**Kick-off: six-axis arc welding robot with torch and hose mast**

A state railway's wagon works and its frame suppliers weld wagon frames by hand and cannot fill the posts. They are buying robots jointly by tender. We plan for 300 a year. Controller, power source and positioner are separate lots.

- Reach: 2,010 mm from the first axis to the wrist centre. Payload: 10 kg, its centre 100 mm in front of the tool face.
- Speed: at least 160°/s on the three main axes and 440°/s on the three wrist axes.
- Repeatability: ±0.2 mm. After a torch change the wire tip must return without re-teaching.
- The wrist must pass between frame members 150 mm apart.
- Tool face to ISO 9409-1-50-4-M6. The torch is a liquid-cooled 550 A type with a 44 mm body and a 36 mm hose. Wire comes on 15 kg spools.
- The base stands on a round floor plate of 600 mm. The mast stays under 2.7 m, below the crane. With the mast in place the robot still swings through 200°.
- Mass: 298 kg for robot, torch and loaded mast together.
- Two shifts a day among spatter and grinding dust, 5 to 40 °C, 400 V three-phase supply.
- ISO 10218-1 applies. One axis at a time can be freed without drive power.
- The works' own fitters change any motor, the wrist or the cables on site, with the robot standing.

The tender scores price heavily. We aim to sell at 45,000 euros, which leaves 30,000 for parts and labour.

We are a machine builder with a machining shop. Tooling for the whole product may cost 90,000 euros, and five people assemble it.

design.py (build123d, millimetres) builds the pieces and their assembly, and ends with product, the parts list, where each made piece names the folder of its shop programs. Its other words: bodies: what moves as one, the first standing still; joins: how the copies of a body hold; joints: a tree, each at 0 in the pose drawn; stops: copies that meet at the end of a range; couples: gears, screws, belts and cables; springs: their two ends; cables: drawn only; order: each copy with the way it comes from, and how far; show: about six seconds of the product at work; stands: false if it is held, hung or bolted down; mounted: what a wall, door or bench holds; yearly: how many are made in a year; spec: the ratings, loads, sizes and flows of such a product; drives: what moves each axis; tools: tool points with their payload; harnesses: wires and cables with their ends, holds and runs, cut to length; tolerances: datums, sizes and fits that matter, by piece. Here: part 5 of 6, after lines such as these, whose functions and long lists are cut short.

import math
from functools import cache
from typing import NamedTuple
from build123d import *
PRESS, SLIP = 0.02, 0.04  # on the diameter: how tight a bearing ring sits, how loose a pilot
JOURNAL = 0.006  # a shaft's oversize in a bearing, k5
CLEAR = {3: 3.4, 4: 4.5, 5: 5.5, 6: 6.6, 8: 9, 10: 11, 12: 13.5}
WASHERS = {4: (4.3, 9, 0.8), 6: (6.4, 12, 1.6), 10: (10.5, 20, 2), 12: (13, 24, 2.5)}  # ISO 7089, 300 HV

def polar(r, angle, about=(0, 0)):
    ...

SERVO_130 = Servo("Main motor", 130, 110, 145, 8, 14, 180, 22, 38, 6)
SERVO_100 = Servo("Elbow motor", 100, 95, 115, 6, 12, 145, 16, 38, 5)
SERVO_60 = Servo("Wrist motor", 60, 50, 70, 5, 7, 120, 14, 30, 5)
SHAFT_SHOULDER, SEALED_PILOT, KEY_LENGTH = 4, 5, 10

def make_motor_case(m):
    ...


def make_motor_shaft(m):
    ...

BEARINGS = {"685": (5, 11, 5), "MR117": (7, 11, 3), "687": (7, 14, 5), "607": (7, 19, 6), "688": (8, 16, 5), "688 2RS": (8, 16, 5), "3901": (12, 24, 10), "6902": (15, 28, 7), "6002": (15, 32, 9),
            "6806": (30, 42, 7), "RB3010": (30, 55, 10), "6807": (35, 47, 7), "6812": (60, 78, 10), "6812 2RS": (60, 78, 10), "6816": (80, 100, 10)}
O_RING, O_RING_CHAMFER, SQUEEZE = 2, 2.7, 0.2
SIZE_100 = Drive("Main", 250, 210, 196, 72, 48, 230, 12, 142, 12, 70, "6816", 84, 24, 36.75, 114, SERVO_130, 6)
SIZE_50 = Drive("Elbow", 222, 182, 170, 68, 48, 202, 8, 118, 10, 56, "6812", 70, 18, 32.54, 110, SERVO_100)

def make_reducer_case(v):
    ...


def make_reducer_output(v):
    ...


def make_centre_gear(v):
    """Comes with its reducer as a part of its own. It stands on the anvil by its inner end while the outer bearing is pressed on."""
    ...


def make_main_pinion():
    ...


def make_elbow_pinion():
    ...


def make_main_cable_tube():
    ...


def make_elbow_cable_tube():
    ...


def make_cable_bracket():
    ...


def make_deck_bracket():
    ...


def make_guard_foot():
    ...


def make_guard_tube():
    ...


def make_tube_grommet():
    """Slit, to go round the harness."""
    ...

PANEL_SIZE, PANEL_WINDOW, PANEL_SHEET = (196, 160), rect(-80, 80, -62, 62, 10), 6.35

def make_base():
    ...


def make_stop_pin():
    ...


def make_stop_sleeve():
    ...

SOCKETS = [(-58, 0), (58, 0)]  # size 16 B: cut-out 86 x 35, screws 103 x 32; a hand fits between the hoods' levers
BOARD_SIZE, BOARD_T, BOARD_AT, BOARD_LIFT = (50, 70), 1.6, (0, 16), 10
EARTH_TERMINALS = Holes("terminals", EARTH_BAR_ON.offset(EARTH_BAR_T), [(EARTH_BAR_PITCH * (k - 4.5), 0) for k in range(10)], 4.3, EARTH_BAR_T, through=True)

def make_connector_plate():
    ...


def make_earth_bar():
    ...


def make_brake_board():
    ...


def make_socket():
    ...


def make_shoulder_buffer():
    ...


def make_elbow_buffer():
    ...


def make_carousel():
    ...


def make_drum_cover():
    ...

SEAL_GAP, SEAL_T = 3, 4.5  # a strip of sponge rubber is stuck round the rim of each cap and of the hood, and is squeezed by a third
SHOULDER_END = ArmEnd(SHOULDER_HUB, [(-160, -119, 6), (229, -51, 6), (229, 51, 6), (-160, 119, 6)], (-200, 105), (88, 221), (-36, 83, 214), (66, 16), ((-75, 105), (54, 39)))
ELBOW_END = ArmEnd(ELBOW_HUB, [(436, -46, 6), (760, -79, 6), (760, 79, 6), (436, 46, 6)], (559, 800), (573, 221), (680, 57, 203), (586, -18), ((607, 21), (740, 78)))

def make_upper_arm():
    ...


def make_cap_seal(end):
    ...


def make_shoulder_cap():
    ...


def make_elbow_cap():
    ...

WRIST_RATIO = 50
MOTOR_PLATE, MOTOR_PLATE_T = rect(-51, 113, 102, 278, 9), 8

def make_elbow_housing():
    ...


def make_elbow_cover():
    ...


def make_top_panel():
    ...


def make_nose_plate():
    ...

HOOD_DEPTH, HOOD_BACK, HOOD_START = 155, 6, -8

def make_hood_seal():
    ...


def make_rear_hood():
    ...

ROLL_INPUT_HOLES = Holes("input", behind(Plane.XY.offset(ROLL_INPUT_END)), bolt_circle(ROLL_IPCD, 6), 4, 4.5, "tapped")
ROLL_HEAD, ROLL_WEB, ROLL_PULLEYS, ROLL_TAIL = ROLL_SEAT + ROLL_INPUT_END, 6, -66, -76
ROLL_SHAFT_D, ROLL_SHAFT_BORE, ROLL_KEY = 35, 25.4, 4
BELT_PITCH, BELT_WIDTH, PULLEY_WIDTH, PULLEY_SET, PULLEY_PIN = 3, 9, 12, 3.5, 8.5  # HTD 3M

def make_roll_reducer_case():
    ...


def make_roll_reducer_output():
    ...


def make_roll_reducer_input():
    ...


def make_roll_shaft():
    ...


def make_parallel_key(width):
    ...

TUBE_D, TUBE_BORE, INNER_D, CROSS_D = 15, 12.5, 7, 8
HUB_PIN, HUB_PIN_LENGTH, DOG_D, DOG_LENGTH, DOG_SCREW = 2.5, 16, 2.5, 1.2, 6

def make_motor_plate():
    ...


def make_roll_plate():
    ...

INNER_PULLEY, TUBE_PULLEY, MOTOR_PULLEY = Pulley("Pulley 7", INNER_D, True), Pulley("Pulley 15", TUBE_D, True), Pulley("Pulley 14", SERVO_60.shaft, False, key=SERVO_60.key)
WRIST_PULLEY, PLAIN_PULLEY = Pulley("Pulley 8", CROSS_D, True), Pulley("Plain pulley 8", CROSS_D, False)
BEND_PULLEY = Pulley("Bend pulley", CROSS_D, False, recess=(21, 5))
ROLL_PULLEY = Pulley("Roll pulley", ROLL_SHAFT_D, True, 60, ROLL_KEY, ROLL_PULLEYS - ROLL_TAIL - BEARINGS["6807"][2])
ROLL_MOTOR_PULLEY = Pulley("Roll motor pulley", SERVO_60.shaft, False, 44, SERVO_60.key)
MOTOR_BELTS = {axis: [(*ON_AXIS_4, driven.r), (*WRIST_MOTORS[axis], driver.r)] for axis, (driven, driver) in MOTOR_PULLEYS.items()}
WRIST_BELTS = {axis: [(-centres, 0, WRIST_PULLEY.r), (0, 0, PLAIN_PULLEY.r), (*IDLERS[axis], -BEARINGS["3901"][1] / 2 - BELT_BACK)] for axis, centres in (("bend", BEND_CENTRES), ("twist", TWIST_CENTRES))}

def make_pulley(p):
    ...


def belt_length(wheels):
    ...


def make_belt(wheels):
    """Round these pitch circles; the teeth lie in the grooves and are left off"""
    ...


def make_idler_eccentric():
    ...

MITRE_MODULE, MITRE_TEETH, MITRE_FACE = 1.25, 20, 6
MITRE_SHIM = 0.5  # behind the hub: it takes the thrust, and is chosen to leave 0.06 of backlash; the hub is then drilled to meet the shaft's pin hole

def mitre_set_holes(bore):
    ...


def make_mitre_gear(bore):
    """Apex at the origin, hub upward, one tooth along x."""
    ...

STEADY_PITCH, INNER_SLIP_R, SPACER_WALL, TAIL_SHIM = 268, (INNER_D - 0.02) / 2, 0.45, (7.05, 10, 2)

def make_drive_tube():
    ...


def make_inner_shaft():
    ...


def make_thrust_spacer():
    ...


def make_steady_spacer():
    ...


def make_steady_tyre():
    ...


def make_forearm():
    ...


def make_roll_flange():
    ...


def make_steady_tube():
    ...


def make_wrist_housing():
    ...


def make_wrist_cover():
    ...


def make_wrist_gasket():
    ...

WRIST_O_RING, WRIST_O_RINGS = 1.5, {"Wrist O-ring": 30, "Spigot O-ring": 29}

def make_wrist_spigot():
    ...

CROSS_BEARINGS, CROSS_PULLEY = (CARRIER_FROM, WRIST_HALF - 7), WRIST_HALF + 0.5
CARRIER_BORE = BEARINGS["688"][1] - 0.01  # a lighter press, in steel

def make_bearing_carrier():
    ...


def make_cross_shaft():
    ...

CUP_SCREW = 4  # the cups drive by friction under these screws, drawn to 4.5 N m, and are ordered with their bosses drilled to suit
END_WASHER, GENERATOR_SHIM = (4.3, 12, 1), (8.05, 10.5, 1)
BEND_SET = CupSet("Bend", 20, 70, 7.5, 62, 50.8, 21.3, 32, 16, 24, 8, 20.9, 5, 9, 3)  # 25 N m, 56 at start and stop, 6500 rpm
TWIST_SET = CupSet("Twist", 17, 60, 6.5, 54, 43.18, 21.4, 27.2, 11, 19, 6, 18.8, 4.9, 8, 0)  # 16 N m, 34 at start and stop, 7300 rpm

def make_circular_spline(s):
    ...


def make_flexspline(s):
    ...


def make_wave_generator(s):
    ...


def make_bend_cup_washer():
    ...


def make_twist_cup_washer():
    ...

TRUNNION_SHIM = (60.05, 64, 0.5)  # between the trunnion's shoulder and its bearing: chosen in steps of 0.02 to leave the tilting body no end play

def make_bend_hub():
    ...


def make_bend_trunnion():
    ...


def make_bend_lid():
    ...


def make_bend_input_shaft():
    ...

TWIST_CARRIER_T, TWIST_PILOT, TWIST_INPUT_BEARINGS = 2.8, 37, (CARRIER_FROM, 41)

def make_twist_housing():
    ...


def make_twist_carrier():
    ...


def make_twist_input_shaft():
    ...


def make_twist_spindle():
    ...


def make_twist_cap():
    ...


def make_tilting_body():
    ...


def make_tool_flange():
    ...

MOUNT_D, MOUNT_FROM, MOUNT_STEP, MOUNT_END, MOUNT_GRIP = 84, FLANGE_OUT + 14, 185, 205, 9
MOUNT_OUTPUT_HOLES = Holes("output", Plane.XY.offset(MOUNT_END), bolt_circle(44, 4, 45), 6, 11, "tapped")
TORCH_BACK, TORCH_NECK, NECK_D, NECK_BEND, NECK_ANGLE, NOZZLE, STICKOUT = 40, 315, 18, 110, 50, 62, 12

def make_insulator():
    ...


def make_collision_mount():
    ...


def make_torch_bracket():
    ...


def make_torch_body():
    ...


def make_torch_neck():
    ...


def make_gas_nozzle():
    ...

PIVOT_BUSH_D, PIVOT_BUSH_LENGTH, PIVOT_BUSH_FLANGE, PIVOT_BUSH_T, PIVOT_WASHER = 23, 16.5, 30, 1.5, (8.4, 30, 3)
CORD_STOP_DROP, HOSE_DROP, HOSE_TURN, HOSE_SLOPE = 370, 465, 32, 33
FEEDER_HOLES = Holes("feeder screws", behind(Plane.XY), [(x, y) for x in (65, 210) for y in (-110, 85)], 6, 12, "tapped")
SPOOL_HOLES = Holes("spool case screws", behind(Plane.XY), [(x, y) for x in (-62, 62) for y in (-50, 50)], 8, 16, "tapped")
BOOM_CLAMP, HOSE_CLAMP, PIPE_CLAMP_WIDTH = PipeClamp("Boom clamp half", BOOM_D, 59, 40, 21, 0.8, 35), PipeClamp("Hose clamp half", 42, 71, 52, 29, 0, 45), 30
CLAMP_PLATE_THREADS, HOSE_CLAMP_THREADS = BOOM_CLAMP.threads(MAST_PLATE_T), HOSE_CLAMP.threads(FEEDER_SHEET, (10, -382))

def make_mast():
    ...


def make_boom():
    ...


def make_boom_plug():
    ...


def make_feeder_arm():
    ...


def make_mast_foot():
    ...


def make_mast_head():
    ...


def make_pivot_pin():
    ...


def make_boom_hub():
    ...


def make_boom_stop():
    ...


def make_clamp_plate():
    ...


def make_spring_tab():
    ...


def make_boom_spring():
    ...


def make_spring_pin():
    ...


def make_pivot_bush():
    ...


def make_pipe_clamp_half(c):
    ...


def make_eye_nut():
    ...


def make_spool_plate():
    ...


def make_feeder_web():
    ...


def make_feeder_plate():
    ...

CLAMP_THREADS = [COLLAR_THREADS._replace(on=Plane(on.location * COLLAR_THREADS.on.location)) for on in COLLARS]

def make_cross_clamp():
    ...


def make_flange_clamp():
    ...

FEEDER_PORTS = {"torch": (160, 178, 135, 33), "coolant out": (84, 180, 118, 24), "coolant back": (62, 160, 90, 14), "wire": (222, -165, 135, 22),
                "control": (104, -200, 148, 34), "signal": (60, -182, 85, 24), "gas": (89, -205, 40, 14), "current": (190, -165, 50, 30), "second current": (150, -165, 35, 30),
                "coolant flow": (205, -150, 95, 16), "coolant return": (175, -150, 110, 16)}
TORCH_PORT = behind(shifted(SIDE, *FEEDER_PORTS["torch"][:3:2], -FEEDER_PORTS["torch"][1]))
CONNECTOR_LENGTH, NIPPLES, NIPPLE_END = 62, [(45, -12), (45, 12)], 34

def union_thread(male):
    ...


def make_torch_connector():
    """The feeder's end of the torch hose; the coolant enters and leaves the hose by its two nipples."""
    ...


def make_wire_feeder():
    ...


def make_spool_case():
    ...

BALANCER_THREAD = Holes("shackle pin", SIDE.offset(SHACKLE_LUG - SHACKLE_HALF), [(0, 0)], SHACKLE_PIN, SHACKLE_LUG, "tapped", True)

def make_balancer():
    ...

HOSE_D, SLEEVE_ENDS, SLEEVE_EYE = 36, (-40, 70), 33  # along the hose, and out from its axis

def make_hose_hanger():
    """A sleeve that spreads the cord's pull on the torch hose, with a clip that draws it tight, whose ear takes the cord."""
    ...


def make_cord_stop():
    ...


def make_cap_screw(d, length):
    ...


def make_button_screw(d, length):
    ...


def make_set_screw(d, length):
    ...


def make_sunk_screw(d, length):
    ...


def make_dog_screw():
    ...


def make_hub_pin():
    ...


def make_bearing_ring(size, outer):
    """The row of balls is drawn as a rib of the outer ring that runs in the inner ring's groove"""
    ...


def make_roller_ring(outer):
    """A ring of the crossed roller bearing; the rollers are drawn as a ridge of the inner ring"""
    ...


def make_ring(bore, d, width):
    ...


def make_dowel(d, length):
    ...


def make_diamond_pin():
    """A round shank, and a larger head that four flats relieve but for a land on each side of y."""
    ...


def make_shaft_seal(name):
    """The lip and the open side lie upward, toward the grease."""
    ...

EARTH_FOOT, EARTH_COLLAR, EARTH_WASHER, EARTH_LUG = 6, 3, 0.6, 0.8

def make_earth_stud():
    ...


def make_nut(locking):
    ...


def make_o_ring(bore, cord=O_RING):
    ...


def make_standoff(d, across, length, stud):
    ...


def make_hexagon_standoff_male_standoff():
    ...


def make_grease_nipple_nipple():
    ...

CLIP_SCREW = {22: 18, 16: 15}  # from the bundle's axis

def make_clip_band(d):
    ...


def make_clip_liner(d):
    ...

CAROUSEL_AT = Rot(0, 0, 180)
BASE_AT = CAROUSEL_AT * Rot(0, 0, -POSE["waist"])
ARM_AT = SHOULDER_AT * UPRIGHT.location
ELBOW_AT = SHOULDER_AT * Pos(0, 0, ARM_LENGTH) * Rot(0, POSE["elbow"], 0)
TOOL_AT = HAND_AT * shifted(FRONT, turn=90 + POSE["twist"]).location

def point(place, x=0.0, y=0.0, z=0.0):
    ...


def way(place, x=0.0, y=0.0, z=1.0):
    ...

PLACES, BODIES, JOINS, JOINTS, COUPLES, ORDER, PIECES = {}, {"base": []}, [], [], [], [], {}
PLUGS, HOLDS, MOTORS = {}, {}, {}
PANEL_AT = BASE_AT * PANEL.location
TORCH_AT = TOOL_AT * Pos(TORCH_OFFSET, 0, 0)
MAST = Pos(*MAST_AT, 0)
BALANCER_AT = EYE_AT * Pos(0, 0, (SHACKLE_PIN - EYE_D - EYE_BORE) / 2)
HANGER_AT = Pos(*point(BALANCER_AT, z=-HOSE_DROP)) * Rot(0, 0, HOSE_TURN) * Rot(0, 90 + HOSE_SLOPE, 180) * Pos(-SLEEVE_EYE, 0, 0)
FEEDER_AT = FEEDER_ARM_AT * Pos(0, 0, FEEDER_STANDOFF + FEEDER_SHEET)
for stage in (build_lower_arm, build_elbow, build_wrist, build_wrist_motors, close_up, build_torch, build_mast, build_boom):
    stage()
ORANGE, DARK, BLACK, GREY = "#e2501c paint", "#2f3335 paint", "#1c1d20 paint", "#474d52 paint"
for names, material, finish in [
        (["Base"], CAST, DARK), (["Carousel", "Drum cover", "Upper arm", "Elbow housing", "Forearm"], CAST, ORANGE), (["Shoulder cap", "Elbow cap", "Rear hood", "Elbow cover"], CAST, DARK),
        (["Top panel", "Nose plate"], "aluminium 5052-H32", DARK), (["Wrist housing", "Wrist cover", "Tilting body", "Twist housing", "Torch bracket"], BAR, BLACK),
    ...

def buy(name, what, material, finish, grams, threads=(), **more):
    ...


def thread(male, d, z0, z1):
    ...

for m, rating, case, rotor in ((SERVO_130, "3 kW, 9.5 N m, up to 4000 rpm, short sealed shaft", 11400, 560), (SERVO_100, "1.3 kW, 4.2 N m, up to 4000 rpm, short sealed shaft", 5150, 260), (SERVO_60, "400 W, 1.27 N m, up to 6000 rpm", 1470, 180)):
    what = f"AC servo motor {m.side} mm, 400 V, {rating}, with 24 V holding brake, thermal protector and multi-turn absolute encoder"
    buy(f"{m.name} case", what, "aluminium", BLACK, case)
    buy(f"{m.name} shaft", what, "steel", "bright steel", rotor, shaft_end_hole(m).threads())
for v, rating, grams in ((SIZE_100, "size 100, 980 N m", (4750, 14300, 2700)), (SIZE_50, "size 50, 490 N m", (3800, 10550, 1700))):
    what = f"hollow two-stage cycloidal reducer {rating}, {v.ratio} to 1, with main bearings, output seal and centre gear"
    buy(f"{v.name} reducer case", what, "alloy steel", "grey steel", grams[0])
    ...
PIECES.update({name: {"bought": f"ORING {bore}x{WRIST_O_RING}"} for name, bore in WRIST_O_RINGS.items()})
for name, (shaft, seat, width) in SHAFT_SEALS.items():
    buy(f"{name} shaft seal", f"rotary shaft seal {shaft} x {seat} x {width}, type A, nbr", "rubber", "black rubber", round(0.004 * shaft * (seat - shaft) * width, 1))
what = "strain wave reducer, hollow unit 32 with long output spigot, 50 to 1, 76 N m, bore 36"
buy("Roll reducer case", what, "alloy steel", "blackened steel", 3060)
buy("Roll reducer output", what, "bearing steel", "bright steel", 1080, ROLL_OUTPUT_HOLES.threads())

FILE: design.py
buy("Roll reducer input", what, "alloy steel", "bright steel", 415, ROLL_INPUT_HOLES.threads())

for s, torque, grams in ((BEND_SET, 25, (130, 56, 84)), (TWIST_SET, 16, (75, 30, 45))):
    what = f"strain wave reducer, cup component set {s.size}, {WRIST_RATIO} to 1, {torque} N m, output screw holes {CLEAR[CUP_SCREW]}"
    buy(f"{s.name} circular spline", what, "cast iron", "grey steel", grams[0])
    buy(f"{s.name} flexspline", what, "alloy steel", "bright steel", grams[1])
    buy(f"{s.name} wave generator", what, "bearing steel", "bright steel", grams[2], [hole.threads()[0] for hole in s.set_holes()])
for p in (INNER_PULLEY, TUBE_PULLEY, MOTOR_PULLEY, WRIST_PULLEY, PLAIN_PULLEY, BEND_PULLEY, ROLL_PULLEY, ROLL_MOTOR_PULLEY):
    finished = f"bore {p.bore}" + f", keyway {p.key}" * bool(p.key) + f", pin hole {HUB_PIN}" * p.pinned + ", recessed" * bool(p.recess)
    buy(p.name, f"timing pulley HTD 3M, {p.teeth} teeth, 9 mm belt, {'flanged' if p.flanged else 'without flanges'}, {finished}", "aluminium", "aluminium", round((0.06 if p.recess else 0.09) * (p.r ** 2 - p.bore ** 2 / 4)),
        [hole.threads()[0] for hole in p.set_holes()])
for bore in (INNER_D, CROSS_D, TUBE_D):
    buy(f"Mitre gear {bore}", f"hardened and lapped mitre bevel gear, module {MITRE_MODULE}, {MITRE_TEETH} teeth, bore {bore}" + f", pin hole {HUB_PIN}" * (bore != TUBE_D), "hardened steel", "bright steel",
        43 if bore == TUBE_D else 33, [hole.threads()[0] for hole in mitre_set_holes(bore)])
for length in map(belt_length, [*MOTOR_BELTS.values(), *WRIST_BELTS.values()]):
    buy(f"Belt {length}", f"timing belt round-tooth 3 mm, 9 wide, endless, {length} long, {length // BELT_PITCH} teeth", "rubber", "black rubber", length / 50, flexible=True)
for size in ("685", "607", "6002"):
    PIECES.update({f"Bearing {size} {race} ring": {"bought": f"BEARING {size}"} for race in ("outer", "inner")})
WIDE_CLEARANCE = ("688", "6807", "6902")  # two press fits close each of these
for size, kind, grams in (("MR117", "ball bearing", 0.8), ("688", "ball bearing", 4), ("6902", "ball bearing", 16), ("688 2RS", "ball bearing", 4), ("6812 2RS", "thin section bearing", 105),
                          ("687", "ball bearing", 3), ("3901", "double row ball bearing", 18), ("6806", "thin section bearing", 25), ("6807", "thin section bearing", 29), ("6812", "thin section bearing", 105), ("6816", "thin section bearing", 150)):
    closure = "open" if size in (SIZE_100.bearing, SIZE_50.bearing) else "2Z, with two shields" if size in ("688", "6902") else "2RS, with two lip seals"
    closure += ", clearance C4" * (size in WIDE_CLEARANCE)
    for race, share in (("outer", 0.65), ("inner", 0.35)):
        buy(f"Bearing {size} {race} ring", "{} {} x {} x {}, radial, {}".format(kind, *BEARINGS[size], closure), "bearing steel", "ground steel", round(share * grams, 1))
TURNED_SEATS = {"Roll shaft": [("6807", ROLL_SHAFT_D + JOURNAL, ROLL_TAIL, "js6"), ("6902", BEARINGS["6902"][1] - PRESS, ROLL_TAIL, "JS6")],  # their fit alone keeps these rings in place
                "Bearing carrier": [("688", CARRIER_BORE, CROSS_BEARINGS[0], "JS6")], "Twist carrier": [("688", CARRIER_BORE, z, "JS6") for z in TWIST_INPUT_BEARINGS]}
for race, grams in (("outer", 70.7), ("inner", 49.3)):
    buy(f"Bearing RB3010 {race} ring", "crossed roller bearing 30 x 55 x 10, split outer ring, 8.36 kN", "bearing steel", "ground steel", grams)
for d in CLIP_SCREW:
    buy(f"Clip {d} band", f"cushioned harness clamp {d} mm, steel band 12 x 0.8, M5", "zinc steel", "zinc steel", 8)
    buy(f"Clip {d} liner", f"cushioned harness clamp {d} mm, steel band 12 x 0.8, M5", "rubber", "black rubber", 2, flexible=True)
PILLAR_LENGTH = HOOD_DEPTH - HOOD_BACK - MOTOR_PLATE_T
buy("Hood pillar", f"male-female hexagon standoff M5 x {PILLAR_LENGTH} + 8, 10 across flats", "zinc steel", "zinc steel", 95, [thread(True, 5, 0, -8), thread(False, 5, PILLAR_LENGTH, PILLAR_LENGTH - 12)])
buy("Board standoff", "male-female hexagon standoff M3 x 10 + 6, 5.5 across flats, brass", "brass", "brass", 2.23, [thread(True, 3, -0.75, -6), thread(False, 3, BOARD_LIFT, BOARD_LIFT - 6)])
buy("Grease nipple", "grease nipple M6, DIN 71412 A, straight", "zinc steel", "zinc steel", 3.1, [thread(True, 6, -5.5, 0)])
buy("Sealing ring", "flat sealing ring DIN 7603 8 x 12 x 1, copper, for M8", "copper", "copper", 0.54)
buy("Mitre shim", "precision shim ring 8 x 10 x 0.5, steel", "steel", "bright steel", 0.1)
buy("Generator shim", "precision shim ring 8 x 10.5 x 1, steel", "steel", "bright steel", 0.3)
buy("Trunnion shim", "precision shim ring 60 x 64 x 0.5, steel", "steel", "bright steel", 1.5)
buy("End washer", "large washer ISO 7093 M4, 4.3 x 12 x 1", "steel", "bright steel", 0.8)
for width, grams in ((3, 0.65), (4, 1.1)):
    buy(f"Parallel key {width}x{KEY_LENGTH}", f"parallel key {width} x {width} x {KEY_LENGTH}, DIN 6885 A", "steel", "bright steel", grams)
buy("Diamond pin", "diamond locating pin, shank 4 p6 by 5, head 5 g6 by 5", "hardened steel", "bright steel", 1)
buy("Hub pin", "slotted spring pin ISO 8752 2.5 x 16, heavy duty, 4.38 kN", "spring steel", "blackened steel", 0.4)
buy("Dog point screw", "set screw with short dog point, ISO 4028, M4 x 6", "steel", "blackened steel", 0.4, [thread(True, 4, 0, DOG_LENGTH - DOG_SCREW)])
buy("Tail shim", "precision shim ring 7 x 10 x 2, steel", "steel", "bright steel", 0.6)
buy("Grease plug", "screw plug M6 x 5 with hexagon socket and sealing coat", "steel", "blackened steel", 0.8, [thread(True, 6, 0, -5)])
buy("Tube grommet", "slit conical grommet for a bore of 67, cable 22, silicone", "silicone", "black rubber", 21)
for cover, grams in (("Shoulder cap", 3), ("Elbow cap", 2.5), ("Rear hood", 4)):
    buy(f"{cover} seal", f"self-adhesive strip of closed-cell CR sponge, {SEAL_T} x {SEAL_T}, flame-retardant, cut to length", "foam", "black rubber", grams)
buy("Earth stud", "earth stud M5 with hexagon collar, brass", "brass", "brass", 4, [thread(True, 5, 0, -EARTH_FOOT), thread(True, 5, EARTH_COLLAR, EARTH_COLLAR + 10)])
buy("Earth bar", "earth terminal bar 9 x 9 x 114, brass, ten screw terminals up to 6 mm2", "brass", "brass", 72)
buy("Earth lock washer", "serrated lock washer M5, DIN 6798 A", "spring steel", "zinc steel", 0.25)
PIECES.update({"Lock nut": {"bought": "ISO7040 M5"}, "Earth nut": {"bought": "ISO4032 M5"}})
buy("Power socket", "heavy-duty bulkhead socket 16 B, 32 pins and leading PE contact, 500 V, 16 A", "aluminium", "grey paint", 190)
buy("Signal socket", "heavy-duty bulkhead socket 16 B, 40 pins and leading PE contact, 250 V, 10 A", "aluminium", "grey paint", 180)
buy("Collision mount", "torch collision sensor, spring-centred, 84 mm", "aluminium", BLACK, 950, MOUNT_OUTPUT_HOLES.threads())
for name, material, finish, grams in (("Torch body", "PA6-GF30", "black plastic", 800), ("Torch neck", "brass", "chrome", 200), ("Gas nozzle", "copper", "copper", 110)):
    buy(name, "liquid-cooled MIG/MAG robot torch 550 A with changeable neck", material, finish, grams)
buy("Cross clamp", "slit cross clamp for two pipes of 60.3", "aluminium", "aluminium", 850, [thread for holes in CLAMP_THREADS for thread in holes.threads()])
buy("Wire feeder", "four-roller wire feeder for liquid-cooled torches to 550 A, with control box", "steel", DARK, 7500, [*FEEDER_HOLES.threads(), union_thread(True)])
buy("Torch connector", "central connector of the torch hose, with union nut and two coolant nipples", "PA6-GF30", "black plastic", 260, [union_thread(False)])
buy("Spool case", "spool case with braked hub and 15 kg wire spool of 300 mm", "PP", "black plastic", 17000, SPOOL_HOLES.threads())
buy("Balancer", "hose balancer 2 to 3 kg with shackle, and a hanger for a hose of 36 on its cord", "aluminium", "#8c8672 paint", 900, BALANCER_THREAD.threads())
buy("Cord stop", "hose balancer 2 to 3 kg with shackle, and a hanger for a hose of 36 on its cord", "PA6", "black plastic", 5)
buy("Hose hanger", "hose balancer 2 to 3 kg with shackle, and a hanger for a hose of 36 on its cord", "PA6", "#a08f68 plastic", 75)
buy("Flange clamp", "slit flange clamp for a pipe of 60.3", "aluminium", "aluminium", 850, CLAMP_THREADS[0].threads())
for c, grams in ((BOOM_CLAMP, 17), (HOSE_CLAMP, 24)):
    buy(c.name, f"half of a pipe clamp DIN 3015-1 for {c.d}", "PP", "#22413c plastic", grams)
buy("Pivot bush", "flanged plain bush 20 x 23 x 16.5, flange 30, plastic", "filled pa6 with solid lubricant", "dark grey plastic", 3.06)
buy("Pivot washer", "shaft end washer {} x {} x {}".format(*PIVOT_WASHER), "zinc steel", "zinc steel", 15)
buy("Spring pin", "grooved pin with neck, DIN 1469, 8 x 30", "steel", "zinc steel", 11)
buy("Eye nut", "eye nut DIN 582 M8", "zinc steel", "zinc steel", 50, [thread(False, 8, 0, 8.5)])

# ================================================================ wiring
# Supply rails, all from the controller cabinet through the two sockets on the base:
#   400 V three-phase from six servo drives: 7 A to motors 1 and 2, 3.5 A to motor 3, 1.4 A to motors 4 to 6; power socket, three pins a motor.
#   Protective earth comes in by the power socket's own PE contact, which makes first and breaks last, and by no numbered pin. It goes to the earth bar, and from there, one wire a terminal,
#   to the base's stud, the upper arm's stud, the signal socket's frame and the six motors; carousel and elbow housing are earthed by their motors' flanges.
#   24 V brake release, 3.3 A in all, switched for each axis alone behind the cabinet's safety relay: signal socket pins 25 to 30, returns 31 and 32. A release box on that socket frees one axis
#   without drive power. On the brake board each feed has a 2 A fuse and a 33 V suppressor, so that the coil's current dies at once. All wires of the trunk are insulated for 600 V.
#   10 V, 0.15 A to each encoder from its drive, with one data pair: signal socket, four pins a motor, screened cable. Each screen is landed at both ends by its drain wire: on pin 5 of the
#   encoder's plug, which is the motor's frame, and on a pin of its own in the signal socket (33 to 38), from where the cabinet's cable carries it on to the screen clamp of its drive.
#   The cabinet's two-channel emergency stop removes the drives' torque and drops the brake rail. The collision switch's leads run in the torch hose.
# The clips are closed with each joint at the middle of its travel. Through waist, shoulder and elbow the wires lie loose and greased, so that each twists by itself: 278, 390 and 500 degrees a metre
# each way in axes 1, 2 and 3. In the open well and into the motors' plugs they wear loose sleeves of silicone-coated glass fibre against spatter.
MOTOR_WIRES = {"waist": ("1.5 mm2", 7, 0.9), "shoulder": ("1.5 mm2", 7, 0.9), "elbow": ("0.75 mm2", 3.5, 0.6), "roll": ("0.5 mm2", 1.4, 0.3), "bend": ("0.5 mm2", 1.4, 0.3), "twist": ("0.5 mm2", 1.4, 0.3)}

MOTOR_LEADS = {"waist": ("motor 1", 70, 100), "shoulder": ("motor 2", 120, 150), "elbow": ("box", 105, 130), "roll": ("pillar", 170, 175), "bend": ("hood", 65, 90), "twist": ("hood", 100, 120)}
PANEL_LEADS = {"power": 150, "signal": 150, "brakes": 150, "brake supply": 135, "earth": 150, "earth bar": 125}


def harness():
    inward, upward = way(PANEL_AT, z=-1), way(PANEL_AT, 0, 1, 0)
    ends = {**PLUGS, "brake supply": {"board": "Brake board-1", "ref": "J1"}, "brakes": {"board": "Brake board-1", "ref": "J2"}}
    for name, (x, _), rows in zip(("power", "signal"), SOCKETS, (8, 10)):
        places = {"PE": (0, -38), **{str(k + 1): (7 * (k % 4 - 1.5), 7 * (k // 4 - (rows - 1) / 2)) for k in range(4 * rows)}}
        pins = {pin: point(PANEL_AT, x + u, v, PANEL_SHEET - 16) for pin, (u, v) in places.items()}
        ends[name] = {"on": f"{name.title()} socket-1", "by": "ferrule", "at": point(PANEL_AT, x, 0, PANEL_SHEET - 16), "out": inward, "row": upward, "pins": pins}
    ends["earth bar"] = {"on": "Earth bar-1", "by": "ferrule", "at": point(PANEL_AT * EARTH_TERMINALS.on.location), "out": inward, "row": way(PANEL_AT, 1, 0, 0),
                         "pins": {str(k): point(PANEL_AT * place) for k, place in enumerate(EARTH_TERMINALS.places(), 1)}}
    wires = [["PE", "power.PE", "earth bar.1", "2.5 mm2 green-yellow"], ["PE", "earth bar.2", "earth.1", "2.5 mm2 green-yellow"], ["PE", "earth bar.3", "arm earth.1", "0.75 mm2 flex 600 V green-yellow"],
             ["PE", "earth bar.10", "signal.PE", "1.5 mm2 green-yellow"],
             ["GND", "signal.31", "brake supply.1", "AWG22 600 V blue", 1.65], ["GND", "signal.32", "brake supply.8", "AWG22 600 V blue", 1.65]]
    cables = []
    for k, (axis, (size, amps, brake)) in enumerate(MOTOR_WIRES.items()):
        for pin, (phase, colour) in enumerate((("U", "black"), ("V", "brown"), ("W", "grey")), 1):
            wires.append([f"{phase}{k + 1}", f"power.{3 * k + pin}", f"{axis} power.{pin}", f"{size} flex 600 V {colour}", amps])
        wires += [["PE", f"earth bar.{k + 4}", f"{axis} power.4", f"{size} flex 600 V green-yellow"], [f"RELEASE{k + 1}", f"signal.{k + 25}", f"brake supply.{k + 2}", "AWG22 600 V red", brake],
                  [f"BRAKE{k + 1}", f"brakes.{k + 1}", f"{axis} power.5", "AWG24 flex 600 V red", brake], ["GND", f"brakes.{k + 7}", f"{axis} power.6", "AWG24 flex 600 V blue", brake]]
        cores = [[f"ENC{k + 1}_{net}", str(4 * k + pin), str(pin), colour, 0.15] for pin, (net, colour) in enumerate((("10V", "brown"), ("DATA_P", "white"), ("GND", "blue"), ("DATA_N", "black")), 1)]
        cores.append([f"ENC{k + 1}_SCREEN", str(k + 33), "5", "grey", 0])
        cables.append({"kind": "4x0.14 screened twisted-pair robot cable with drain wire", "d": 3.4, "from": "signal", "to": f"{axis} encoder", "cores": cores})
    b, c, u, e = [lambda *p, frame=frame: point(frame, *p) for frame in (BASE_AT, CAROUSEL_AT, ARM_AT, ELBOW_AT)]
    holds = {**HOLDS, "panel": {"at": b(-92, 0, 52), "along": way(BASE_AT, 1, 0, -0.3)}, "well": {"at": c(6, -3, 542), "along": way(CAROUSEL_AT, 0.3, -0.1, 1)},
             "motor 1": {"at": c(-45, 62, 587), "along": way(CAROUSEL_AT, -0.7, 0.7, 0)}, "motor 2": {"at": c(160, -80, 655), "along": way(CAROUSEL_AT, 0.3, -0.95, 0)},
             "box": {"at": e(-24, -166, 22), "along": way(ELBOW_AT, -0.75, 0, 0.66)}, "hood": {"at": e(-150, -62, 58), "along": way(ELBOW_AT, -0.75, 0.66, 0)},
             "pillar": {"tie": "Hood pillar-2", "at": e(-165, 51.5, 113), "along": way(ELBOW_AT, -1, 0, 0)}}
    sleeved = [["panel", 135, b(-25, 0, 50), "base"], ["deck", 51, "well", 240, c(62, -35, 635), "motor 2"], ["well", 105, "motor 1"],
               *([hold, length, f"{axis} power"] for axis, (hold, length, _) in MOTOR_LEADS.items())]
    braided = [["motor 2", 195, c(185, -160, 655), c(232, -170, 645), "drum"], ["lower arm", 536, "upper arm"], ["elbow", 58, "box", 195, e(-58, -125, 54), e(-85, -80, 62), "hood", 160, e(-135, 25, 75), "pillar"]]
    loose = [["base", 400, "deck"], ["drum", 360, u(0, 0, 110), u(20, 0, 165), "lower arm"], ["upper arm", 348, u(618, 0, 165), u(630, 0, 115), "elbow"], ["lower arm", 85, "arm earth"],
             *(["panel", length, end] for end, length in PANEL_LEADS.items()), *([hold, length, f"{axis} encoder"] for axis, (hold, _, length) in MOTOR_LEADS.items())]
    runs = [*({"via": run, "cover": cover} for cover, covered in (("sleeve", sleeved), ("braid", braided)) for run in covered), *loose]
    return {"name": "Arm", "after": "@connector panel", "ends": ends, "holds": holds, "runs": runs, "wires": wires, "cables": cables}


def torch_lead():
    """From the collision switch to the torch, whose hose takes it on to the cabinet."""
    ends = {"switch": {"on": "Collision mount-1", "by": "lead", "at": point(TOOL_AT, *polar(MOUNT_D / 2, 25), 135), "out": way(TOOL_AT, *polar(1, 25), 0)},
            "torch": {"on": "Torch body-1", "by": "lead", "at": point(TORCH_AT, *polar(25, 145), 150), "out": way(TORCH_AT, *polar(1, 145), 0)}}
    return {"name": "Torch", "ends": ends, "runs": [{"via": ["switch", 60, "torch"], "cover": "sleeve"}],
            "wires": [["STOP_OUT", "torch.1", "switch.1", "AWG24 flex brown", 0.05], ["STOP_IN", "torch.2", "switch.2", "AWG24 flex black", 0.05]]}


def on_feeder(at, toward):
    return ["base", point(FEEDER_AT, *at), way(FEEDER_AT, *toward)]


def from_port(name):
    x, y, z, _ = FEEDER_PORTS[name]
    return on_feeder((x, y, z), (0, math.copysign(1, y), 0))


def on_connector(at, sense):
    place = FEEDER_AT * TORCH_PORT.location
    return ["base", point(place, *at), way(place, z=sense)]


CORD_KNOT = point(BALANCER_AT, z=6 - HOSE_DROP)  # on the rim of the hanger's ear
HOSE = [on_connector((0, 0, CONNECTOR_LENGTH), 1), ["base", [-150, -620, 1590], [-0.7, 0.7, -0.2]], ["base", [-430, -250, 1365], [-0.5, 0.85, 0]], ["base", [-550, 60, 1590], [0, 0.55, 0.85]],
        ["balancer", [-420, 220, 1895], [0.8, 0.45, 0.3]], *[["balancer", point(HANGER_AT, z=z), way(HANGER_AT)] for z in SLEEVE_ENDS],
        ["base", [-200, 325, 1495], [-0.05, -0.1, -1]], ["base", [-520, 280, 900], [-0.8, -0.3, -0.4]], ["tool", point(TORCH_AT, z=TORCH_BACK), way(TORCH_AT)]]
SUPPLY_END = (HOSE_CLAMP_THREADS.on.origin.X, HOSE_CLAMP_THREADS.on.origin.Y + PIPE_CLAMP_WIDTH, HOSE_CLAMP.half)  # where the hose from the power source parts into its leads
FEEDER_HOSES = [(HOSE_CLAMP.d - 1, "black rubber", [on_feeder(SUPPLY_END, (0, -1, 0)), ["base", point(MAST, 25, -345, 640), [0, 0, -1]], ["base", point(MAST, 40, -560, 22), [0, -1, 0]]]),
                (9, "black rubber", [from_port("coolant back"), on_feeder((140, 345, 135), (1, 0, 0.4)), on_connector((*NIPPLES[0], NIPPLE_END), -1)]),
                (9, "black rubber", [from_port("coolant out"), on_feeder((125, 295, 105), (1, 0, 0)), on_connector((*NIPPLES[1], NIPPLE_END), -1)]),
                *[(d, finish, [from_port(port), on_feeder(via, toward), on_feeder(SUPPLY_END, (0, -1, 0))]) for port, d, finish, via, toward in (
                    ("control", 12, "light grey plastic", (95, -370, 85), (0, 0, -1)), ("signal", 9, "black plastic", (60, -280, 75), (0, -1, -0.4)),
                    ("gas", 8, "grey plastic", (70, -285, 40), (-0.5, -1, 0)),
                    ("current", 16, "#8a2c20 plastic", (125, -255, 38), (-1, -1, 0)), ("second current", 16, "#8a2c20 plastic", (100, -250, 18), (-1, -1, 0)),  # 2 x 70 mm2, 355 A each without end
                    ("coolant flow", 9, "#2a4f8f plastic", (175, -270, 80), (-1, -1, -0.3)), ("coolant return", 9, "#b0402c plastic", (150, -290, 100), (-1, -1, -0.5)))]]

if __name__ == "__main__":
    assembly = Compound(children=[
        *[place * make_main_pinion() for place in PLACES["Main pinion"]],  # Main pinion
        *[place * make_elbow_pinion() for place in PLACES["Elbow pinion"]],  # Elbow pinion
        *[place * make_main_cable_tube() for place in PLACES["Main cable tube"]],  # Main cable tube
        *[place * make_elbow_cable_tube() for place in PLACES["Elbow cable tube"]],  # Elbow cable tube
        *[place * make_cable_bracket() for place in PLACES["Cable bracket"]],  # Cable bracket
        *[place * make_deck_bracket() for place in PLACES["Deck bracket"]],  # Deck bracket
        *[place * make_guard_foot() for place in PLACES["Guard foot"]],  # Guard foot
        *[place * make_guard_tube() for place in PLACES["Guard tube"]],  # Guard tube
        *[place * make_base() for place in PLACES["Base"]],  # Base
        *[place * make_stop_pin() for place in PLACES["Stop pin"]],  # Stop pin
        *[place * make_stop_sleeve() for place in PLACES["Stop sleeve"]],  # Stop sleeve
        *[place * make_connector_plate() for place in PLACES["Connector plate"]],  # Connector plate
        *[place * make_brake_board() for place in PLACES["Brake board"]],  # Brake board
        *[place * make_shoulder_buffer() for place in PLACES["Shoulder buffer"]],  # Shoulder buffer
        *[place * make_elbow_buffer() for place in PLACES["Elbow buffer"]],  # Elbow buffer
        *[place * make_carousel() for place in PLACES["Carousel"]],  # Carousel
        *[place * make_drum_cover() for place in PLACES["Drum cover"]],  # Drum cover
        *[place * make_upper_arm() for place in PLACES["Upper arm"]],  # Upper arm
        *[place * make_shoulder_cap() for place in PLACES["Shoulder cap"]],  # Shoulder cap
        *[place * make_elbow_cap() for place in PLACES["Elbow cap"]],  # Elbow cap
        *[place * make_elbow_housing() for place in PLACES["Elbow housing"]],  # Elbow housing
        *[place * make_elbow_cover() for place in PLACES["Elbow cover"]],  # Elbow cover
        *[place * make_top_panel() for place in PLACES["Top panel"]],  # Top panel
        *[place * make_nose_plate() for place in PLACES["Nose plate"]],  # Nose plate
        *[place * make_rear_hood() for place in PLACES["Rear hood"]],  # Rear hood
        *[place * make_roll_shaft() for place in PLACES["Roll shaft"]],  # Roll shaft
        *[place * make_motor_plate() for place in PLACES["Motor plate"]],  # Motor plate
        *[place * make_roll_plate() for place in PLACES["Roll plate"]],  # Roll plate
        *[place * make_idler_eccentric() for place in PLACES["Idler eccentric"]],  # Idler eccentric
        *[place * make_drive_tube() for place in PLACES["Drive tube"]],  # Drive tube
        *[place * make_inner_shaft() for place in PLACES["Inner shaft"]],  # Inner shaft
        *[place * make_thrust_spacer() for place in PLACES["Thrust spacer"]],  # Thrust spacer
        *[place * make_steady_tyre() for place in PLACES["Steady tyre"]],  # Steady tyre
        *[place * make_steady_spacer() for place in PLACES["Steady spacer"]],  # Steady spacer
        *[place * make_forearm() for place in PLACES["Forearm"]],  # Forearm
        *[place * make_roll_flange() for place in PLACES["Roll flange"]],  # Roll flange
        *[place * make_steady_tube() for place in PLACES["Steady tube"]],  # Steady tube
        *[place * make_wrist_housing() for place in PLACES["Wrist housing"]],  # Wrist housing
        *[place * make_wrist_cover() for place in PLACES["Wrist cover"]],  # Wrist cover
        *[place * make_wrist_gasket() for place in PLACES["Wrist gasket"]],  # Wrist gasket
        *[place * make_wrist_spigot() for place in PLACES["Wrist spigot"]],  # Wrist spigot
        *[place * make_bearing_carrier() for place in PLACES["Bearing carrier"]],  # Bearing carrier
        *[place * make_cross_shaft() for place in PLACES["Cross shaft"]],  # Cross shaft
        *[place * make_tilting_body() for place in PLACES["Tilting body"]],  # Tilting body
        *[place * make_bend_hub() for place in PLACES["Bend hub"]],  # Bend hub
        *[place * make_bend_trunnion() for place in PLACES["Bend trunnion"]],  # Bend trunnion
        *[place * make_bend_lid() for place in PLACES["Bend lid"]],  # Bend lid
        *[place * make_bend_input_shaft() for place in PLACES["Bend input shaft"]],  # Bend input shaft
        *[place * make_bend_cup_washer() for place in PLACES["Bend cup washer"]],  # Bend cup washer
        *[place * make_twist_housing() for place in PLACES["Twist housing"]],  # Twist housing
        *[place * make_twist_carrier() for place in PLACES["Twist carrier"]],  # Twist carrier
        *[place * make_twist_input_shaft() for place in PLACES["Twist input shaft"]],  # Twist input shaft
        *[place * make_twist_spindle() for place in PLACES["Twist spindle"]],  # Twist spindle
        *[place * make_twist_cup_washer() for place in PLACES["Twist cup washer"]],  # Twist cup washer
        *[place * make_twist_cap() for place in PLACES["Twist cap"]],  # Twist cap
        *[place * make_tool_flange() for place in PLACES["Tool flange"]],  # Tool flange
        *[place * make_insulator() for place in PLACES["Insulator"]],  # Insulator
        *[place * make_torch_bracket() for place in PLACES["Torch bracket"]],  # Torch bracket
        *[place * make_mast() for place in PLACES["Mast"]],  # Mast
        *[place * make_boom() for place in PLACES["Boom"]],  # Boom
        *[place * make_boom_plug() for place in PLACES["Boom plug"]],  # Boom plug
        *[place * make_feeder_arm() for place in PLACES["Feeder arm"]],  # Feeder arm
        *[place * make_mast_foot() for place in PLACES["Mast foot"]],  # Mast foot
        *[place * make_mast_head() for place in PLACES["Mast head"]],  # Mast head
        *[place * make_pivot_pin() for place in PLACES["Pivot pin"]],  # Pivot pin
        *[place * make_boom_hub() for place in PLACES["Boom hub"]],  # Boom hub
        *[place * make_boom_stop() for place in PLACES["Boom stop"]],  # Boom stop
        *[place * make_clamp_plate() for place in PLACES["Clamp plate"]],  # Clamp plate
        *[place * make_spring_tab() for place in PLACES["Spring tab"]],  # Spring tab
        *[place * make_boom_spring() for place in PLACES["Boom spring"]],  # Boom spring
        *[place * make_spool_plate() for place in PLACES["Spool plate"]],  # Spool plate
        *[place * make_feeder_web() for place in PLACES["Feeder web"]],  # Feeder web
        *[place * make_feeder_plate() for place in PLACES["Feeder plate"]],  # Feeder plate
        *[place * make_motor_case(SERVO_100) for place in PLACES["Elbow motor case"]],  # Elbow motor case
        *[place * make_motor_case(SERVO_130) for place in PLACES["Main motor case"]],  # Main motor case
        *[place * make_motor_case(SERVO_60) for place in PLACES["Wrist motor case"]],  # Wrist motor case
        *[place * make_motor_shaft(SERVO_100) for place in PLACES["Elbow motor shaft"]],  # Elbow motor shaft
        *[place * make_motor_shaft(SERVO_130) for place in PLACES["Main motor shaft"]],  # Main motor shaft
        *[place * make_motor_shaft(SERVO_60) for place in PLACES["Wrist motor shaft"]],  # Wrist motor shaft
        *[place * make_reducer_case(SIZE_50) for place in PLACES["Elbow reducer case"]],  # Elbow reducer case
        *[place * make_reducer_case(SIZE_100) for place in PLACES["Main reducer case"]],  # Main reducer case
        *[place * make_reducer_output(SIZE_50) for place in PLACES["Elbow reducer output"]],  # Elbow reducer output
        *[place * make_reducer_output(SIZE_100) for place in PLACES["Main reducer output"]],  # Main reducer output
        *[place * make_centre_gear(SIZE_50) for place in PLACES["Elbow reducer centre gear"]],  # Elbow reducer centre gear
        *[place * make_centre_gear(SIZE_100) for place in PLACES["Main reducer centre gear"]],  # Main reducer centre gear
        *[place * make_tube_grommet() for place in PLACES["Tube grommet"]],  # Tube grommet
        *[place * make_cap_seal(SHOULDER_END) for place in PLACES["Shoulder cap seal"]],  # Shoulder cap seal

        *[place * make_cap_seal(ELBOW_END) for place in PLACES["Elbow cap seal"]],  # Elbow cap seal
        *[place * make_hood_seal() for place in PLACES["Rear hood seal"]],  # Rear hood seal
        *[place * make_socket() for place in PLACES["Power socket"]],  # Power socket
        *[place * make_socket() for place in PLACES["Signal socket"]],  # Signal socket
        *[place * make_roll_reducer_case() for place in PLACES["Roll reducer case"]],  # Roll reducer case
        *[place * make_roll_reducer_output() for place in PLACES["Roll reducer output"]],  # Roll reducer output
        *[place * make_roll_reducer_input() for place in PLACES["Roll reducer input"]],  # Roll reducer input
        *[place * make_parallel_key(3) for place in PLACES["Parallel key 3x10"]],  # Parallel key 3x10
        *[place * make_parallel_key(4) for place in PLACES["Parallel key 4x10"]],  # Parallel key 4x10
        *[place * make_pulley(PLAIN_PULLEY) for place in PLACES["Plain pulley 8"]],  # Plain pulley 8
        *[place * make_pulley(BEND_PULLEY) for place in PLACES["Bend pulley"]],  # Bend pulley
        *[place * make_pulley(INNER_PULLEY) for place in PLACES["Pulley 7"]],  # Pulley 7
        *[place * make_pulley(WRIST_PULLEY) for place in PLACES["Pulley 8"]],  # Pulley 8
        *[place * make_pulley(MOTOR_PULLEY) for place in PLACES["Pulley 14"]],  # Pulley 14
        *[place * make_pulley(TUBE_PULLEY) for place in PLACES["Pulley 15"]],  # Pulley 15
        *[place * make_pulley(ROLL_MOTOR_PULLEY) for place in PLACES["Roll motor pulley"]],  # Roll motor pulley
        *[place * make_pulley(ROLL_PULLEY) for place in PLACES["Roll pulley"]],  # Roll pulley
        *[place * make_belt(MOTOR_BELTS["twist"]) for place in PLACES["Belt 225"]],  # Belt 225
        *[place * make_belt(WRIST_BELTS["twist"]) for place in PLACES["Belt 243"]],  # Belt 243
        *[place * make_belt(MOTOR_BELTS["bend"]) for place in PLACES["Belt 282"]],  # Belt 282
        *[place * make_belt(MOTOR_BELTS["roll"]) for place in PLACES["Belt 306"]],  # Belt 306
        *[place * make_belt(WRIST_BELTS["bend"]) for place in PLACES["Belt 318"]],  # Belt 318
        *[place * make_mitre_gear(INNER_D) for place in PLACES["Mitre gear 7"]],  # Mitre gear 7
        *[place * make_mitre_gear(CROSS_D) for place in PLACES["Mitre gear 8"]],  # Mitre gear 8
        *[place * make_mitre_gear(TUBE_D) for place in PLACES["Mitre gear 15"]],  # Mitre gear 15
        *[place * make_circular_spline(BEND_SET) for place in PLACES["Bend circular spline"]],  # Bend circular spline
        *[place * make_flexspline(BEND_SET) for place in PLACES["Bend flexspline"]],  # Bend flexspline
        *[place * make_wave_generator(BEND_SET) for place in PLACES["Bend wave generator"]],  # Bend wave generator
        *[place * make_circular_spline(TWIST_SET) for place in PLACES["Twist circular spline"]],  # Twist circular spline
        *[place * make_flexspline(TWIST_SET) for place in PLACES["Twist flexspline"]],  # Twist flexspline
        *[place * make_wave_generator(TWIST_SET) for place in PLACES["Twist wave generator"]],  # Twist wave generator
        *[place * make_collision_mount() for place in PLACES["Collision mount"]],  # Collision mount
        *[place * make_torch_body() for place in PLACES["Torch body"]],  # Torch body
        *[place * make_torch_neck() for place in PLACES["Torch neck"]],  # Torch neck
        *[place * make_gas_nozzle() for place in PLACES["Gas nozzle"]],  # Gas nozzle
        *[place * make_spring_pin() for place in PLACES["Spring pin"]],  # Spring pin
        *[place * make_pivot_bush() for place in PLACES["Pivot bush"]],  # Pivot bush
        *[place * make_pipe_clamp_half(BOOM_CLAMP) for place in PLACES["Boom clamp half"]],  # Boom clamp half
        *[place * make_pipe_clamp_half(HOSE_CLAMP) for place in PLACES["Hose clamp half"]],  # Hose clamp half
        *[place * make_eye_nut() for place in PLACES["Eye nut"]],  # Eye nut
        *[place * make_cross_clamp() for place in PLACES["Cross clamp"]],  # Cross clamp
        *[place * make_flange_clamp() for place in PLACES["Flange clamp"]],  # Flange clamp
        *[place * make_wire_feeder() for place in PLACES["Wire feeder"]],  # Wire feeder
        *[place * make_torch_connector() for place in PLACES["Torch connector"]],  # Torch connector
        *[place * make_hose_hanger() for place in PLACES["Hose hanger"]],  # Hose hanger
        *[place * make_spool_case() for place in PLACES["Spool case"]],  # Spool case
        *[place * make_balancer() for place in PLACES["Balancer"]],  # Balancer
        *[place * make_cord_stop() for place in PLACES["Cord stop"]],  # Cord stop
        *[place * make_cap_screw(3, 6) for place in PLACES["Cap screw M3x6"]],  # Cap screw M3x6
        *[place * make_cap_screw(3, 10) for place in PLACES["Cap screw M3x10"]],  # Cap screw M3x10
        *[place * make_cap_screw(3, 16) for place in PLACES["Cap screw M3x16"]],  # Cap screw M3x16
        *[place * make_cap_screw(3, 20) for place in PLACES["Cap screw M3x20"]],  # Cap screw M3x20
        *[place * make_cap_screw(4, 10) for place in PLACES["Cap screw M4x10"]],  # Cap screw M4x10
        *[place * make_cap_screw(4, 14) for place in PLACES["Cap screw M4x14"]],  # Cap screw M4x14
        *[place * make_cap_screw(4, 16) for place in PLACES["Cap screw M4x16"]],  # Cap screw M4x16
        *[place * make_cap_screw(5, 10) for place in PLACES["Cap screw M5x10"]],  # Cap screw M5x10
        *[place * make_cap_screw(5, 14) for place in PLACES["Cap screw M5x14"]],  # Cap screw M5x14
        *[place * make_cap_screw(5, 16) for place in PLACES["Cap screw M5x16"]],  # Cap screw M5x16
        *[place * make_cap_screw(5, 20) for place in PLACES["Cap screw M5x20"]],  # Cap screw M5x20
        *[place * make_cap_screw(6, 16) for place in PLACES["Cap screw M6x16"]],  # Cap screw M6x16
        *[place * make_cap_screw(6, 20) for place in PLACES["Cap screw M6x20"]],  # Cap screw M6x20
        *[place * make_cap_screw(6, 25) for place in PLACES["Cap screw M6x25"]],  # Cap screw M6x25
        *[place * make_cap_screw(6, 30) for place in PLACES["Cap screw M6x30"]],  # Cap screw M6x30
        *[place * make_cap_screw(6, 35) for place in PLACES["Cap screw M6x35"]],  # Cap screw M6x35
        *[place * make_cap_screw(6, 45) for place in PLACES["Cap screw M6x45"]],  # Cap screw M6x45
        *[place * make_cap_screw(8, 12) for place in PLACES["Cap screw M8x12"]],  # Cap screw M8x12
        *[place * make_cap_screw(8, 16) for place in PLACES["Cap screw M8x16"]],  # Cap screw M8x16
        *[place * make_cap_screw(8, 20) for place in PLACES["Cap screw M8x20"]],  # Cap screw M8x20
        *[place * make_cap_screw(8, 25) for place in PLACES["Cap screw M8x25"]],  # Cap screw M8x25
        *[place * make_cap_screw(8, 35) for place in PLACES["Cap screw M8x35"]],  # Cap screw M8x35
        *[place * make_cap_screw(10, 35) for place in PLACES["Cap screw M10x35"]],  # Cap screw M10x35
        *[place * make_cap_screw(10, 40) for place in PLACES["Cap screw M10x40"]],  # Cap screw M10x40
        *[place * make_cap_screw(12, 35) for place in PLACES["Cap screw M12x35"]],  # Cap screw M12x35
        *[place * make_cap_screw(12, 40) for place in PLACES["Cap screw M12x40"]],  # Cap screw M12x40
        *[place * make_sunk_screw(3, 14) for place in PLACES["Countersunk screw M3x14"]],  # Countersunk screw M3x14
        *[place * make_button_screw(3, 10) for place in PLACES["Button screw M3x10"]],  # Button screw M3x10
        *[place * make_button_screw(4, 12) for place in PLACES["Button screw M4x12"]],  # Button screw M4x12
        *[place * make_button_screw(4, 20) for place in PLACES["Button screw M4x20"]],  # Button screw M4x20
        *[place * make_button_screw(5, 16) for place in PLACES["Button screw M5x16"]],  # Button screw M5x16
        *[place * make_button_screw(5, 20) for place in PLACES["Button screw M5x20"]],  # Button screw M5x20
        *[place * make_set_screw(6, 5) for place in PLACES["Grease plug"]],  # Grease plug
        *[place * make_set_screw(4, 4) for place in PLACES["Set screw M4x4"]],  # Set screw M4x4
        *[place * make_set_screw(3, 5) for place in PLACES["Set screw M3x5"]],  # Set screw M3x5
        *[place * make_dog_screw() for place in PLACES["Dog point screw"]],  # Dog point screw
        *[place * make_hub_pin() for place in PLACES["Hub pin"]],  # Hub pin
        *[place * make_ring(*TAIL_SHIM) for place in PLACES["Tail shim"]],  # Tail shim
        *[place * make_set_screw(5, 6) for place in PLACES["Set screw M5x6"]],  # Set screw M5x6
        *[place * make_set_screw(8, 25) for place in PLACES["Set screw M8x25"]],  # Set screw M8x25
        *[place * make_bearing_ring("607", outer=False) for place in PLACES["Bearing 607 inner ring"]],  # Bearing 607 inner ring
        *[place * make_bearing_ring("607", outer=True) for place in PLACES["Bearing 607 outer ring"]],  # Bearing 607 outer ring
        *[place * make_bearing_ring("687", outer=False) for place in PLACES["Bearing 687 inner ring"]],  # Bearing 687 inner ring
        *[place * make_bearing_ring("687", outer=True) for place in PLACES["Bearing 687 outer ring"]],  # Bearing 687 outer ring
        *[place * make_bearing_ring("688", outer=False) for place in PLACES["Bearing 688 inner ring"]],  # Bearing 688 inner ring
        *[place * make_bearing_ring("688", outer=True) for place in PLACES["Bearing 688 outer ring"]],  # Bearing 688 outer ring
        *[place * make_bearing_ring("3901", outer=False) for place in PLACES["Bearing 3901 inner ring"]],  # Bearing 3901 inner ring
        *[place * make_bearing_ring("3901", outer=True) for place in PLACES["Bearing 3901 outer ring"]],  # Bearing 3901 outer ring
        *[place * make_bearing_ring("6002", outer=False) for place in PLACES["Bearing 6002 inner ring"]],  # Bearing 6002 inner ring
        *[place * make_bearing_ring("6002", outer=True) for place in PLACES["Bearing 6002 outer ring"]],  # Bearing 6002 outer ring
        *[place * make_bearing_ring("6806", outer=False) for place in PLACES["Bearing 6806 inner ring"]],  # Bearing 6806 inner ring
        *[place * make_bearing_ring("6806", outer=True) for place in PLACES["Bearing 6806 outer ring"]],  # Bearing 6806 outer ring
        *[place * make_bearing_ring("6807", outer=False) for place in PLACES["Bearing 6807 inner ring"]],  # Bearing 6807 inner ring
        *[place * make_bearing_ring("6807", outer=True) for place in PLACES["Bearing 6807 outer ring"]],  # Bearing 6807 outer ring
        *[place * make_bearing_ring("6812", outer=False) for place in PLACES["Bearing 6812 inner ring"]],  # Bearing 6812 inner ring
        *[place * make_bearing_ring("6812", outer=True) for place in PLACES["Bearing 6812 outer ring"]],  # Bearing 6812 outer ring
        *[place * make_bearing_ring("6816", outer=False) for place in PLACES["Bearing 6816 inner ring"]],  # Bearing 6816 inner ring
        *[place * make_bearing_ring("6816", outer=True) for place in PLACES["Bearing 6816 outer ring"]],  # Bearing 6816 outer ring
        *[place * make_bearing_ring("6902", outer=False) for place in PLACES["Bearing 6902 inner ring"]],  # Bearing 6902 inner ring
        *[place * make_bearing_ring("6902", outer=True) for place in PLACES["Bearing 6902 outer ring"]],  # Bearing 6902 outer ring
        *[place * make_bearing_ring("685", outer=False) for place in PLACES["Bearing 685 inner ring"]],  # Bearing 685 inner ring
        *[place * make_bearing_ring("685", outer=True) for place in PLACES["Bearing 685 outer ring"]],  # Bearing 685 outer ring
        *[place * make_bearing_ring("MR117", outer=False) for place in PLACES["Bearing MR117 inner ring"]],  # Bearing MR117 inner ring
        *[place * make_bearing_ring("MR117", outer=True) for place in PLACES["Bearing MR117 outer ring"]],  # Bearing MR117 outer ring
        *[place * make_bearing_ring("688 2RS", outer=False) for place in PLACES["Bearing 688 2RS inner ring"]],  # Bearing 688 2RS inner ring
        *[place * make_bearing_ring("688 2RS", outer=True) for place in PLACES["Bearing 688 2RS outer ring"]],  # Bearing 688 2RS outer ring
        *[place * make_bearing_ring("6812 2RS", outer=False) for place in PLACES["Bearing 6812 2RS inner ring"]],  # Bearing 6812 2RS inner ring
        *[place * make_bearing_ring("6812 2RS", outer=True) for place in PLACES["Bearing 6812 2RS outer ring"]],  # Bearing 6812 2RS outer ring
        *[place * make_roller_ring(outer=False) for place in PLACES["Bearing RB3010 inner ring"]],  # Bearing RB3010 inner ring
        *[place * make_roller_ring(outer=True) for place in PLACES["Bearing RB3010 outer ring"]],  # Bearing RB3010 outer ring
        *[place * make_ring(5.3, 10, EARTH_WASHER) for place in PLACES["Earth lock washer"]],  # Earth lock washer
        *[place * make_ring(8.05, 10, MITRE_SHIM) for place in PLACES["Mitre shim"]],  # Mitre shim
        *[place * make_ring(*GENERATOR_SHIM) for place in PLACES["Generator shim"]],  # Generator shim
        *[place * make_ring(*TRUNNION_SHIM) for place in PLACES["Trunnion shim"]],  # Trunnion shim
        *[place * make_ring(*END_WASHER) for place in PLACES["End washer"]],  # End washer
        *[place * make_ring(*PIVOT_WASHER) for place in PLACES["Pivot washer"]],  # Pivot washer
        *[place * make_ring(8.2, 12, 1) for place in PLACES["Sealing ring"]],  # Sealing ring
        *[place * make_ring(*WASHERS[4]) for place in PLACES["Washer M4"]],  # Washer M4
        *[place * make_ring(*WASHERS[6]) for place in PLACES["Washer M6"]],  # Washer M6
        *[place * make_ring(*WASHERS[10]) for place in PLACES["Washer M10"]],  # Washer M10
        *[place * make_ring(*WASHERS[12]) for place in PLACES["Washer M12"]],  # Washer M12
        *[place * make_dowel(4, 12) for place in PLACES["Dowel 4x12"]],  # Dowel 4x12
        *[place * make_dowel(5, 12) for place in PLACES["Dowel 5x12"]],  # Dowel 5x12
        *[place * make_diamond_pin() for place in PLACES["Diamond pin"]],  # Diamond pin
        *[place * make_dowel(6, 16) for place in PLACES["Dowel 6x16"]],  # Dowel 6x16
        *[place * make_dowel(8, 20) for place in PLACES["Dowel 8x20"]],  # Dowel 8x20
        *[place * make_shaft_seal("Cross") for place in PLACES["Cross shaft seal"]],  # Cross shaft seal
        *[place * make_shaft_seal("Elbow") for place in PLACES["Elbow shaft seal"]],  # Elbow shaft seal
        *[place * make_shaft_seal("Flange") for place in PLACES["Flange shaft seal"]],  # Flange shaft seal
        *[place * make_shaft_seal("Main") for place in PLACES["Main shaft seal"]],  # Main shaft seal
        *[place * make_shaft_seal("Tube") for place in PLACES["Tube shaft seal"]],  # Tube shaft seal
        *[place * make_earth_stud() for place in PLACES["Earth stud"]],  # Earth stud
        *[place * make_earth_bar() for place in PLACES["Earth bar"]],  # Earth bar
        *[place * make_nut(locking=False) for place in PLACES["Earth nut"]],  # Earth nut
        *[place * make_nut(locking=True) for place in PLACES["Lock nut"]],  # Lock nut
        *[place * make_o_ring(SIZE_50.body) for place in PLACES["Elbow O-ring"]],  # Elbow O-ring
        *[place * make_o_ring(SIZE_50.motor.pilot) for place in PLACES["Elbow motor O-ring"]],  # Elbow motor O-ring
        *[place * make_o_ring(SIZE_50.bore - 2 * O_RING) for place in PLACES["Elbow tube O-ring"]],  # Elbow tube O-ring
        *[place * make_o_ring(SIZE_100.body) for place in PLACES["Main O-ring"]],  # Main O-ring
        *[place * make_o_ring(SIZE_100.motor.pilot) for place in PLACES["Main motor O-ring"]],  # Main motor O-ring
        *[place * make_o_ring(SIZE_100.bore - 2 * O_RING) for place in PLACES["Main tube O-ring"]],  # Main tube O-ring
        *[place * make_o_ring(WRIST_O_RINGS["Spigot O-ring"], WRIST_O_RING) for place in PLACES["Spigot O-ring"]],  # Spigot O-ring
        *[place * make_o_ring(WRIST_O_RINGS["Wrist O-ring"], WRIST_O_RING) for place in PLACES["Wrist O-ring"]],  # Wrist O-ring
        *[place * make_standoff(5, 10, PILLAR_LENGTH, 8) for place in PLACES["Hood pillar"]],  # Hood pillar
        *[place * make_hexagon_standoff_male_standoff() for place in PLACES["Board standoff"]],  # Board standoff
        *[place * make_grease_nipple_nipple() for place in PLACES["Grease nipple"]],  # Grease nipple
        *[place * make_clip_band(16) for place in PLACES["Clip 16 band"]],  # Clip 16 band
        *[place * make_clip_band(22) for place in PLACES["Clip 22 band"]],  # Clip 22 band
        *[place * make_clip_liner(16) for place in PLACES["Clip 16 liner"]],  # Clip 16 liner
        *[place * make_clip_liner(22) for place in PLACES["Clip 22 liner"]],  # Clip 22 liner
    ])
